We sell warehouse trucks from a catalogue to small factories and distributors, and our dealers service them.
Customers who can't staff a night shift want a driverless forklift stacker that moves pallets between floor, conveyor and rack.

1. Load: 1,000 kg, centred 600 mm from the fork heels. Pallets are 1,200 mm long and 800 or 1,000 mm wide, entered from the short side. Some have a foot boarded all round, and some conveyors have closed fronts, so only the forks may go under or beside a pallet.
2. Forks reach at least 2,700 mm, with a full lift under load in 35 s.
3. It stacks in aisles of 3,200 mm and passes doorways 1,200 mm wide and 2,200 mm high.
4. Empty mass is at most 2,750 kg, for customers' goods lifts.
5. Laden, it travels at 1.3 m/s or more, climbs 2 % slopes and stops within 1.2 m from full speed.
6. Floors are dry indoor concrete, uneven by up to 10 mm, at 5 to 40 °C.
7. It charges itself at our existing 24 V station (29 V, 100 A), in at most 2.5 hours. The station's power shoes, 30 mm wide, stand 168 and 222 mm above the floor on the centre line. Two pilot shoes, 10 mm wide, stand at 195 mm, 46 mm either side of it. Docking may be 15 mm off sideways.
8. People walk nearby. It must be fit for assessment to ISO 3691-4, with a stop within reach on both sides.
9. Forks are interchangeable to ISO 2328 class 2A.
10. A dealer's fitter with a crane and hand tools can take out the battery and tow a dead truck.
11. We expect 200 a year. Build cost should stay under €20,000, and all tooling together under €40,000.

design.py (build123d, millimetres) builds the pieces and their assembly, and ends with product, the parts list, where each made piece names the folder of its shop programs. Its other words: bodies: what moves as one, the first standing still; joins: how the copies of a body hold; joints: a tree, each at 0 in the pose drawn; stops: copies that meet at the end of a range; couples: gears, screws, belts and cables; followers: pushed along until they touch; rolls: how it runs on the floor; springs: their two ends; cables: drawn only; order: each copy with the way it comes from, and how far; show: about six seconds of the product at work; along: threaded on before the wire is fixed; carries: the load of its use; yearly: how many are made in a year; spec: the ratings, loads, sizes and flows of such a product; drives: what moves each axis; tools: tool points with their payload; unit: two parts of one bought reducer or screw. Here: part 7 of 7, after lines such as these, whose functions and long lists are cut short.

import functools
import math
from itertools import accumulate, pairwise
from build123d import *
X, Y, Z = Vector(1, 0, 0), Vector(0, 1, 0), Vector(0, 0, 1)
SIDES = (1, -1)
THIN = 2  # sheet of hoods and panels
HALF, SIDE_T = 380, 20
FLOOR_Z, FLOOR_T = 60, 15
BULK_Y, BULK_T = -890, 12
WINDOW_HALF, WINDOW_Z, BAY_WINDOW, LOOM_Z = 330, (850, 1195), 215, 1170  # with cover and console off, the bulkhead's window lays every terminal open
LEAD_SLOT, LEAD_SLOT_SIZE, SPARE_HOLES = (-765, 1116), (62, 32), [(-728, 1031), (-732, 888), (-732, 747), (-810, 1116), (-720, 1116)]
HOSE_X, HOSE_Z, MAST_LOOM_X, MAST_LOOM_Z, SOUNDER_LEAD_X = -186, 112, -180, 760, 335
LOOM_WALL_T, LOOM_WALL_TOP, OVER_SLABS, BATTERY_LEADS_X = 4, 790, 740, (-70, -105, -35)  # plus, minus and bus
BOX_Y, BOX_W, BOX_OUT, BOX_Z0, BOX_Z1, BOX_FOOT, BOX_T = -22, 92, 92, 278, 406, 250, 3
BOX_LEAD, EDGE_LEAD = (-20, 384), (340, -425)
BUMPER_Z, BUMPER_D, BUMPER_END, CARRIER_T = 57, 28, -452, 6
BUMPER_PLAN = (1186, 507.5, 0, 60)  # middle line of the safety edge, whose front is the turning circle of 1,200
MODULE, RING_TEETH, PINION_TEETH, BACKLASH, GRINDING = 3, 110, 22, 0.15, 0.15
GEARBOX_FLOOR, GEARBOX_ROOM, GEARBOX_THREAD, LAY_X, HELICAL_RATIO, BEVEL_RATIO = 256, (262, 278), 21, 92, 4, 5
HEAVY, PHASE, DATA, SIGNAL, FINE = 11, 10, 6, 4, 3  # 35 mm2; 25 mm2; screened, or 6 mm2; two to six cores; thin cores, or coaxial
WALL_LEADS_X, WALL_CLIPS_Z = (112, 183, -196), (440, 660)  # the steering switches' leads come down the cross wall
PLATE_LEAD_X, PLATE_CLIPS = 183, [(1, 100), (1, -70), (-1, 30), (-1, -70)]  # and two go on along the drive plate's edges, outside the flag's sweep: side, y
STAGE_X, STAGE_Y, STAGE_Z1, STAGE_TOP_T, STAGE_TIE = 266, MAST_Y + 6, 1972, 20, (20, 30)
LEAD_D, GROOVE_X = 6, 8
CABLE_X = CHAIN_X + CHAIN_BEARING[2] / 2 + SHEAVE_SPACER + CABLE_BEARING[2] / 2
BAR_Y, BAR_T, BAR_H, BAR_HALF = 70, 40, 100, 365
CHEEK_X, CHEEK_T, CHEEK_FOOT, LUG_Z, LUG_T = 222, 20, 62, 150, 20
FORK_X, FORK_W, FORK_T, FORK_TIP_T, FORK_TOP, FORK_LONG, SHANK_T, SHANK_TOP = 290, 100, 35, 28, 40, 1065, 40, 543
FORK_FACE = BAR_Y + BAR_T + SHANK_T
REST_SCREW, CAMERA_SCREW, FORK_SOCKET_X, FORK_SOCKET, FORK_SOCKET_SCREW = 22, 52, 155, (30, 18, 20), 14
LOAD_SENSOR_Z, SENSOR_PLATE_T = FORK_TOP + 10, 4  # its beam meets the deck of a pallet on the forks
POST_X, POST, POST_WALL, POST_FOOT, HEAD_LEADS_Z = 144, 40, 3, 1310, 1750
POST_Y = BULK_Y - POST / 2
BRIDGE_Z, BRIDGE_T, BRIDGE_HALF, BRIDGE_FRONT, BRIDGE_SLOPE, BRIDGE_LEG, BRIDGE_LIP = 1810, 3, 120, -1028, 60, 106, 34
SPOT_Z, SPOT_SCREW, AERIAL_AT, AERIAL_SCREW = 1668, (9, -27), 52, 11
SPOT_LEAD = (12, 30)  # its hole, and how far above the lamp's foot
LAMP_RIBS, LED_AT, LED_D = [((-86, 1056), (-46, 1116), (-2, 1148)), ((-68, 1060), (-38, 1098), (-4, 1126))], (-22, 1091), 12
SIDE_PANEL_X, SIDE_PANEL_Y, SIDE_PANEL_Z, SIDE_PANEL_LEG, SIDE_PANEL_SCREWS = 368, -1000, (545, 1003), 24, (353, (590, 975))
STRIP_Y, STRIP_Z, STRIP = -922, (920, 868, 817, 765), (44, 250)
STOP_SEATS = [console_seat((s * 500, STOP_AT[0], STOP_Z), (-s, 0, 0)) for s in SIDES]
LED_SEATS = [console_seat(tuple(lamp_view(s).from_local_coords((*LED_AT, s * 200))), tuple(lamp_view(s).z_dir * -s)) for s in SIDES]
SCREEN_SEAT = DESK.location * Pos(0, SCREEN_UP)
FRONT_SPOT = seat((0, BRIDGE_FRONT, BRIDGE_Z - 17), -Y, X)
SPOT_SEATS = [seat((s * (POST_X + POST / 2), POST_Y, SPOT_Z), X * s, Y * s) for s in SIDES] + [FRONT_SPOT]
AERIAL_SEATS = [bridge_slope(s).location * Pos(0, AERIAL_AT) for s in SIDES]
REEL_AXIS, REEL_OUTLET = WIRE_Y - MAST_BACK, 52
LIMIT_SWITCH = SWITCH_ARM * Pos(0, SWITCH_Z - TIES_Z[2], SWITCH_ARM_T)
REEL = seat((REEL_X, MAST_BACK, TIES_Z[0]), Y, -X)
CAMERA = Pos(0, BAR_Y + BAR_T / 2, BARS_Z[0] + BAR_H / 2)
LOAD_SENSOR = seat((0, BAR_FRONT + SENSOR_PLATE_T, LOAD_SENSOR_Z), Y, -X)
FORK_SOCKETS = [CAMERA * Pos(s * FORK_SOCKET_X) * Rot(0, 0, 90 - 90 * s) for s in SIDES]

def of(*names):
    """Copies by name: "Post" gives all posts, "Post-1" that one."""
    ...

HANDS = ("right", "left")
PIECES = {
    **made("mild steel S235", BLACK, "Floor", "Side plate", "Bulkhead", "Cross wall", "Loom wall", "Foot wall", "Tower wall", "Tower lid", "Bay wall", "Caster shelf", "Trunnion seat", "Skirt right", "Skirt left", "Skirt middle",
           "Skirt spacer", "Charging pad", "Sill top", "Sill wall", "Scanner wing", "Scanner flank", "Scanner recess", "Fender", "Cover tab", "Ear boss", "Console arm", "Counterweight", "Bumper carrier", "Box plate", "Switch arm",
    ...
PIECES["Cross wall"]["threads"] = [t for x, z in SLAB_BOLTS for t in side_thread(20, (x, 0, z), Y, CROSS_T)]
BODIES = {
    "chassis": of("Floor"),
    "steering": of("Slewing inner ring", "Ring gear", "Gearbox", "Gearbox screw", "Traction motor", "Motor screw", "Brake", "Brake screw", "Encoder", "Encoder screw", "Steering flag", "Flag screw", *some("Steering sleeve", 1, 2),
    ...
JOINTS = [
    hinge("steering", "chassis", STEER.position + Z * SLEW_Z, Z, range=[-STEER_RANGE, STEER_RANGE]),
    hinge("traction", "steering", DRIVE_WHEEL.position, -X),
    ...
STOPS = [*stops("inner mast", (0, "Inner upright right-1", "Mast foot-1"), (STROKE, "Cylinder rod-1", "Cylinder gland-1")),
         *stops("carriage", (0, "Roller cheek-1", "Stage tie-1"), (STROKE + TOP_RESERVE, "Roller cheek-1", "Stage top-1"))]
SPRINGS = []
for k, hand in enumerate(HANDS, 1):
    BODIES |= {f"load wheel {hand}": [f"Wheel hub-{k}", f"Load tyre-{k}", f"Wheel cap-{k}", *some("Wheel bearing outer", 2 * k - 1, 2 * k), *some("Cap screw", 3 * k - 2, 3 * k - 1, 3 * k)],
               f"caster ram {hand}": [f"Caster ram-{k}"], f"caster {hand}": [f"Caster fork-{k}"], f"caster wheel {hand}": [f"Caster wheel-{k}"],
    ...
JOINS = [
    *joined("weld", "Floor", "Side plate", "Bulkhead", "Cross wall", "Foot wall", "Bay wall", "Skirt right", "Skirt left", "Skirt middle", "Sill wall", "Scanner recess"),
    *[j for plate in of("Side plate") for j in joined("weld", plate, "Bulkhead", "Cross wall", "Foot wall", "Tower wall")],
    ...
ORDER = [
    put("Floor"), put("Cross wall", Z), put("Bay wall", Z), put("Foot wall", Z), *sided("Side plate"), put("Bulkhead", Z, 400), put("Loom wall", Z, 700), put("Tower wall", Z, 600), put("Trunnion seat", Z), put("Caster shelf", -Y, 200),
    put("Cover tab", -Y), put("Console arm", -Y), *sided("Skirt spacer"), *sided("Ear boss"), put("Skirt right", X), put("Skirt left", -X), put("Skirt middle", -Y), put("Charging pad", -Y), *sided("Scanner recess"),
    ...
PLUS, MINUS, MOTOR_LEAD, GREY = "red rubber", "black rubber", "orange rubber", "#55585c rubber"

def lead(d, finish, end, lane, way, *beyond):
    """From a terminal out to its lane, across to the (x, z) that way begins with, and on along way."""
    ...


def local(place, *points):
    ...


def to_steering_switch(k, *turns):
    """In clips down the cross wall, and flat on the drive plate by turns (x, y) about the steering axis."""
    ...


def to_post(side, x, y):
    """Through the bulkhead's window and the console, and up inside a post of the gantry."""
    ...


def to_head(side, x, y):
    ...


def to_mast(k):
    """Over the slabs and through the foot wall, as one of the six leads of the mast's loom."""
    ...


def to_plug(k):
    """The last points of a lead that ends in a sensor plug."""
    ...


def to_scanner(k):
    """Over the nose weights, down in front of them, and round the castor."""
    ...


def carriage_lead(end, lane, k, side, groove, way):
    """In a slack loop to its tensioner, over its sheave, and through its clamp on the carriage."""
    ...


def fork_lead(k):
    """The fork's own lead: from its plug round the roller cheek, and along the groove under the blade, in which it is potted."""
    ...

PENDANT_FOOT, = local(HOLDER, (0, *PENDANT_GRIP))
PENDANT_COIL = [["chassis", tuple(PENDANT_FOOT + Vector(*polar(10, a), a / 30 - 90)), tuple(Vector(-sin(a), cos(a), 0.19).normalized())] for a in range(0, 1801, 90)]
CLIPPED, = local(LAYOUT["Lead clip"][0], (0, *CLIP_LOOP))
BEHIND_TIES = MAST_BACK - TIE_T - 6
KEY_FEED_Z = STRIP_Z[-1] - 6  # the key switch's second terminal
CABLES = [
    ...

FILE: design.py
    *[lead(SIGNAL, GREY, end, lane, [(195, z), (195, STRIP_Y, z), (SIDE_PANEL_X + THIN - 40, STRIP_Y, z)])
      for end, lane, z in zip(("Safety controller.start", "Computer.service1", "Computer.service2", "Converter.key"), (9, 11, 13, 15), STRIP_Z)],
    lead(SIGNAL, PLUS, "Control fuse.out", 14, [(201, KEY_FEED_Z), (201, STRIP_Y, KEY_FEED_Z), (SIDE_PANEL_X + THIN - 40, STRIP_Y, KEY_FEED_Z)]),
    lead(FINE, MINUS, "Safety controller.pendant", 1, [(CLIPPED.X, CLIPPED.Z), CLIPPED + Y * 26, (345, CLIPPED.Y + 26, LEAD_SLOT[1] - 40), (345, LEAD_SLOT[0], LEAD_SLOT[1] - 40), (345, *LEAD_SLOT), (HALF + 24, *LEAD_SLOT), PENDANT_FOOT + Vector(-16, -34, -94), PENDANT_FOOT + Vector(10, -34, -94), PENDANT_FOOT + Vector(10, -8, -91.5)],
         PENDANT_COIL, [["chassis", tuple(PENDANT_FOOT + Vector(4, 14, 0)), (-0.5, 0, 0.87)]]),
    lead(DATA, GREY, "Computer.screen", 8, [(-POST_X + 16, LOOM_Z - 16), (-POST_X + 16, -950, LOOM_Z - 16), *local(SCREEN_SEAT, (0, 0, -70), (0, 0, 0))]),
    lead(DATA, GREY, "Computer.lidar", 10, [*to_head(1, 6, 4), (0, BULK_Y + 37, HEAD_LEADS_Z + 15), *to_plug(6)]),
    lead(DATA, GREY, "Safety controller.scanner3", 9, [*to_head(-1, -6, 0), (0, -925, HEAD_LEADS_Z + 25), *to_plug(3)]),
    lead(SIGNAL, GREY, "Board.spot3", 12, [*to_head(1, 5, -4), (30, -950, BRIDGE_Z - 25), *local(FRONT_SPOT, (0, -8, 0))]),
    carriage_lead("Computer.camera", 4, 1, -1, 1, [(GROOVE_X - CABLE_X, BAR_Y + BAR_T / 2, CAMERA.position.Z + 14), *local(CAMERA, (-43, 0, 20))]),
    lead(SIGNAL, GREY, "Safety controller.limit", 6, [to_mast(3)[0], *[(x, BEHIND_TIES, z) for x, z in (to_mast(3)[0], (24 - STAGE_X, MAST_LOOM_Z), (24 - STAGE_X, 1480))], *local(LIMIT_SWITCH, (0, -190, 15), (0, -52, 15))]),
    carriage_lead("Computer.load", 6, 0, 1, -1, local(LOAD_SENSOR, (GROOVE_X - CABLE_X, LUG_Z + 42 - LOAD_SENSOR_Z, 7), (GROOVE_X - CABLE_X, 0, 7), (-19, 0, 7))),
    lead(FINE, GREY, "Steering driver.left", 0, to_steering_switch(0)),
    lead(FINE, GREY, "Steering driver.home", 4, to_steering_switch(1, (PLATE_LEAD_X, -135))),
    lead(FINE, GREY, "Steering driver.right", 3, to_steering_switch(2, (WALL_LEADS_X[2], 86), (-PLATE_LEAD_X, 72), (-PLATE_LEAD_X, -112))),
    lead(DATA, GREY, "Safety controller.height", 2, [*to_mast(4), (*to_mast(4)[1][:2], 400), *local(REEL, (-12, 90, REEL_AXIS), (-12, 23, REEL_AXIS))]),
    lead(SIGNAL, GREY, "Safety controller.edge", 3, [(EDGE_LEAD[0], OVER_SLABS), (*EDGE_LEAD, OVER_SLABS), (*EDGE_LEAD, FLOOR_Z - 22), (BUMPER_PLAN[1], EDGE_LEAD[1], FLOOR_Z - 12), (BUMPER_PLAN[1], BUMPER_END, FLOOR_Z - 10)]),
]
for k, s in enumerate(SIDES, 1):
    CABLES += [
        carriage_lead(f"Safety controller.tip{k}", 3 + 2 * k, 8 - 3 * k, s, s, local(FORK_SOCKETS[k - 1], (CABLE_X + GROOVE_X - FORK_SOCKET_X, 0, 11), (-FORK_SOCKET[0] / 2, 0, 11))), fork_lead(k),
        lead(SIGNAL, GREY, f"Safety controller.scanner{k}", 2, to_scanner(k)),
        lead(SIGNAL, GREY, f"Safety controller.stop{k}", 5, [(s * (POST_X + 18), LOOM_Z - 12), (s * (POST_X + 18), -950, LOOM_Z - 12), *local(STOP_SEATS[k - 1], (0, 0, -80), (0, 0, -47))]),
        lead(FINE, MINUS, f"Computer.aerial{k}", 12 + k, [*to_post(s, -s * 8, 0), *local(AERIAL_SEATS[k - 1], (0, 0, -12), (0, 0, 0))]),
        lead(FINE, MINUS, f"Board.spot{k}", 13 + k, [*to_post(s, -s * 2, 8), (s * (POST_X - 2), POST_Y, SPOT_Z + SPOT_LEAD[1]), *local(SPOT_SEATS[k - 1], (0, SPOT_LEAD[1], 27))]),
        lead(FINE, MINUS, f"Board.lamp{k}", 5 + k, [(s * 185, LED_AT[1]), (s * 185, -1010, LED_AT[1]), *local(LED_SEATS[k - 1], (0, 0, -50), (0, 0, -22))]),
        lead(FINE, MINUS, f"Board.sounder{k}", 1 + k, [(s * SOUNDER_LEAD_X, OVER_SLABS), (s * SOUNDER_LEAD_X, -300, OVER_SLABS), (s * SOUNDER_LEAD_X, -300, BOX_LEAD[1]), (s * SOUNDER_LEAD_X, BOX_Y + BOX_LEAD[0], BOX_LEAD[1]),
                                                       (s * (HALF + 25), BOX_Y + BOX_LEAD[0], BOX_LEAD[1]), (s * (HALF + 25), BOX_Y + BOX_LEAD[0], 350)]),
    ]

product = {
    "name": "AiTEN autonomous counterbalanced stacker",
    "yearly": 200,
    "pieces": PIECES,
    "bodies": BODIES,
    "joins": JOINS,
    "joints": JOINTS,
    "stops": STOPS,
    "springs": SPRINGS,
    "couples": [{"follows": "pinion", "drive": "steering", "ratio": -RING_TEETH / PINION_TEETH, "between": ["Pinion-1", "Ring gear-1"]},
                {"follows": "layshaft", "drive": "traction", "ratio": BEVEL_RATIO, "between": ["Gearbox layshaft-1", "Gearbox output-1"], "unit": True},
                {"follows": "rotor", "drive": "layshaft", "ratio": -HELICAL_RATIO, "between": ["Gearbox input-1", "Gearbox layshaft-1"], "unit": True},
                {"follows": "carriage", "drive": "inner mast", "ratio": 1, "cable": True}],  # by the two leaf chains, which stand among the cables
    "followers": [{"joint": "switch lever", "between": ["Switch lever-1", "Switch cam-1"], "toward": 1}],
    "drives": [{"joint": "steering", "by": ["Steering motor-1", "Steering shaft-1"], "rated": 250, "peak": 600, "speed": 60, "brake": False},
               {"joint": "traction", "by": ["Traction motor-1", "Traction rotor-1"], "rated": 190, "peak": 450, "speed": 917, "brake": True},
               {"joint": "inner mast", "by": ["Cylinder barrel-1", "Cylinder rod-1"], "rated": 25500, "peak": 27400, "speed": 75, "brake": True}],  # 130 and 140 bar on the 50 bore; the check valve holds it
    "tools": [{"on": "Fork-1", "at": (0, FORK_FACE + 600, FORK_TOP), "payload_kg": 1000}],
    "rolls": {"along": (0, 1, 0), "driven_by": "traction",
              "wheels": [["traction", "Drive tyre-1"], *[[f"{joint} {hand}", f"{piece}-{k}"] for joint, piece in (("load wheel", "Load tyre"), ("caster wheel", "Caster wheel")) for k, hand in enumerate(HANDS, 1)]]},
    "carries": [{"on": of("Fork"), "newtons": 9810}],
    "cables": CABLES,
    "order": ORDER,
    "show": [{"move": {"steering": 60}, "seconds": 0.7}, {"move": {"steering": 0}, "seconds": 0.7}, {"move": {"traction": 300}, "seconds": 1.2}, {"move": {"inner mast": 900}, "seconds": 1.8},
             {"move": {"traction": 0}, "seconds": 1.2}, {"move": {"inner mast": 0}, "seconds": 1.4}],
    "spec": {"size": [2477, 1047, 2000], "grams": 2430000, "volts": 24,
             "loads": [*[{"on": f"Fork-{k}", "newtons": 4905, "way": (0, 0, -1), "at": (s * FORK_X, FORK_FACE + 600, FORK_TOP)} for k, s in enumerate(SIDES, 1)], {"in": "Cylinder barrel-1", "bar": 160}]},
}
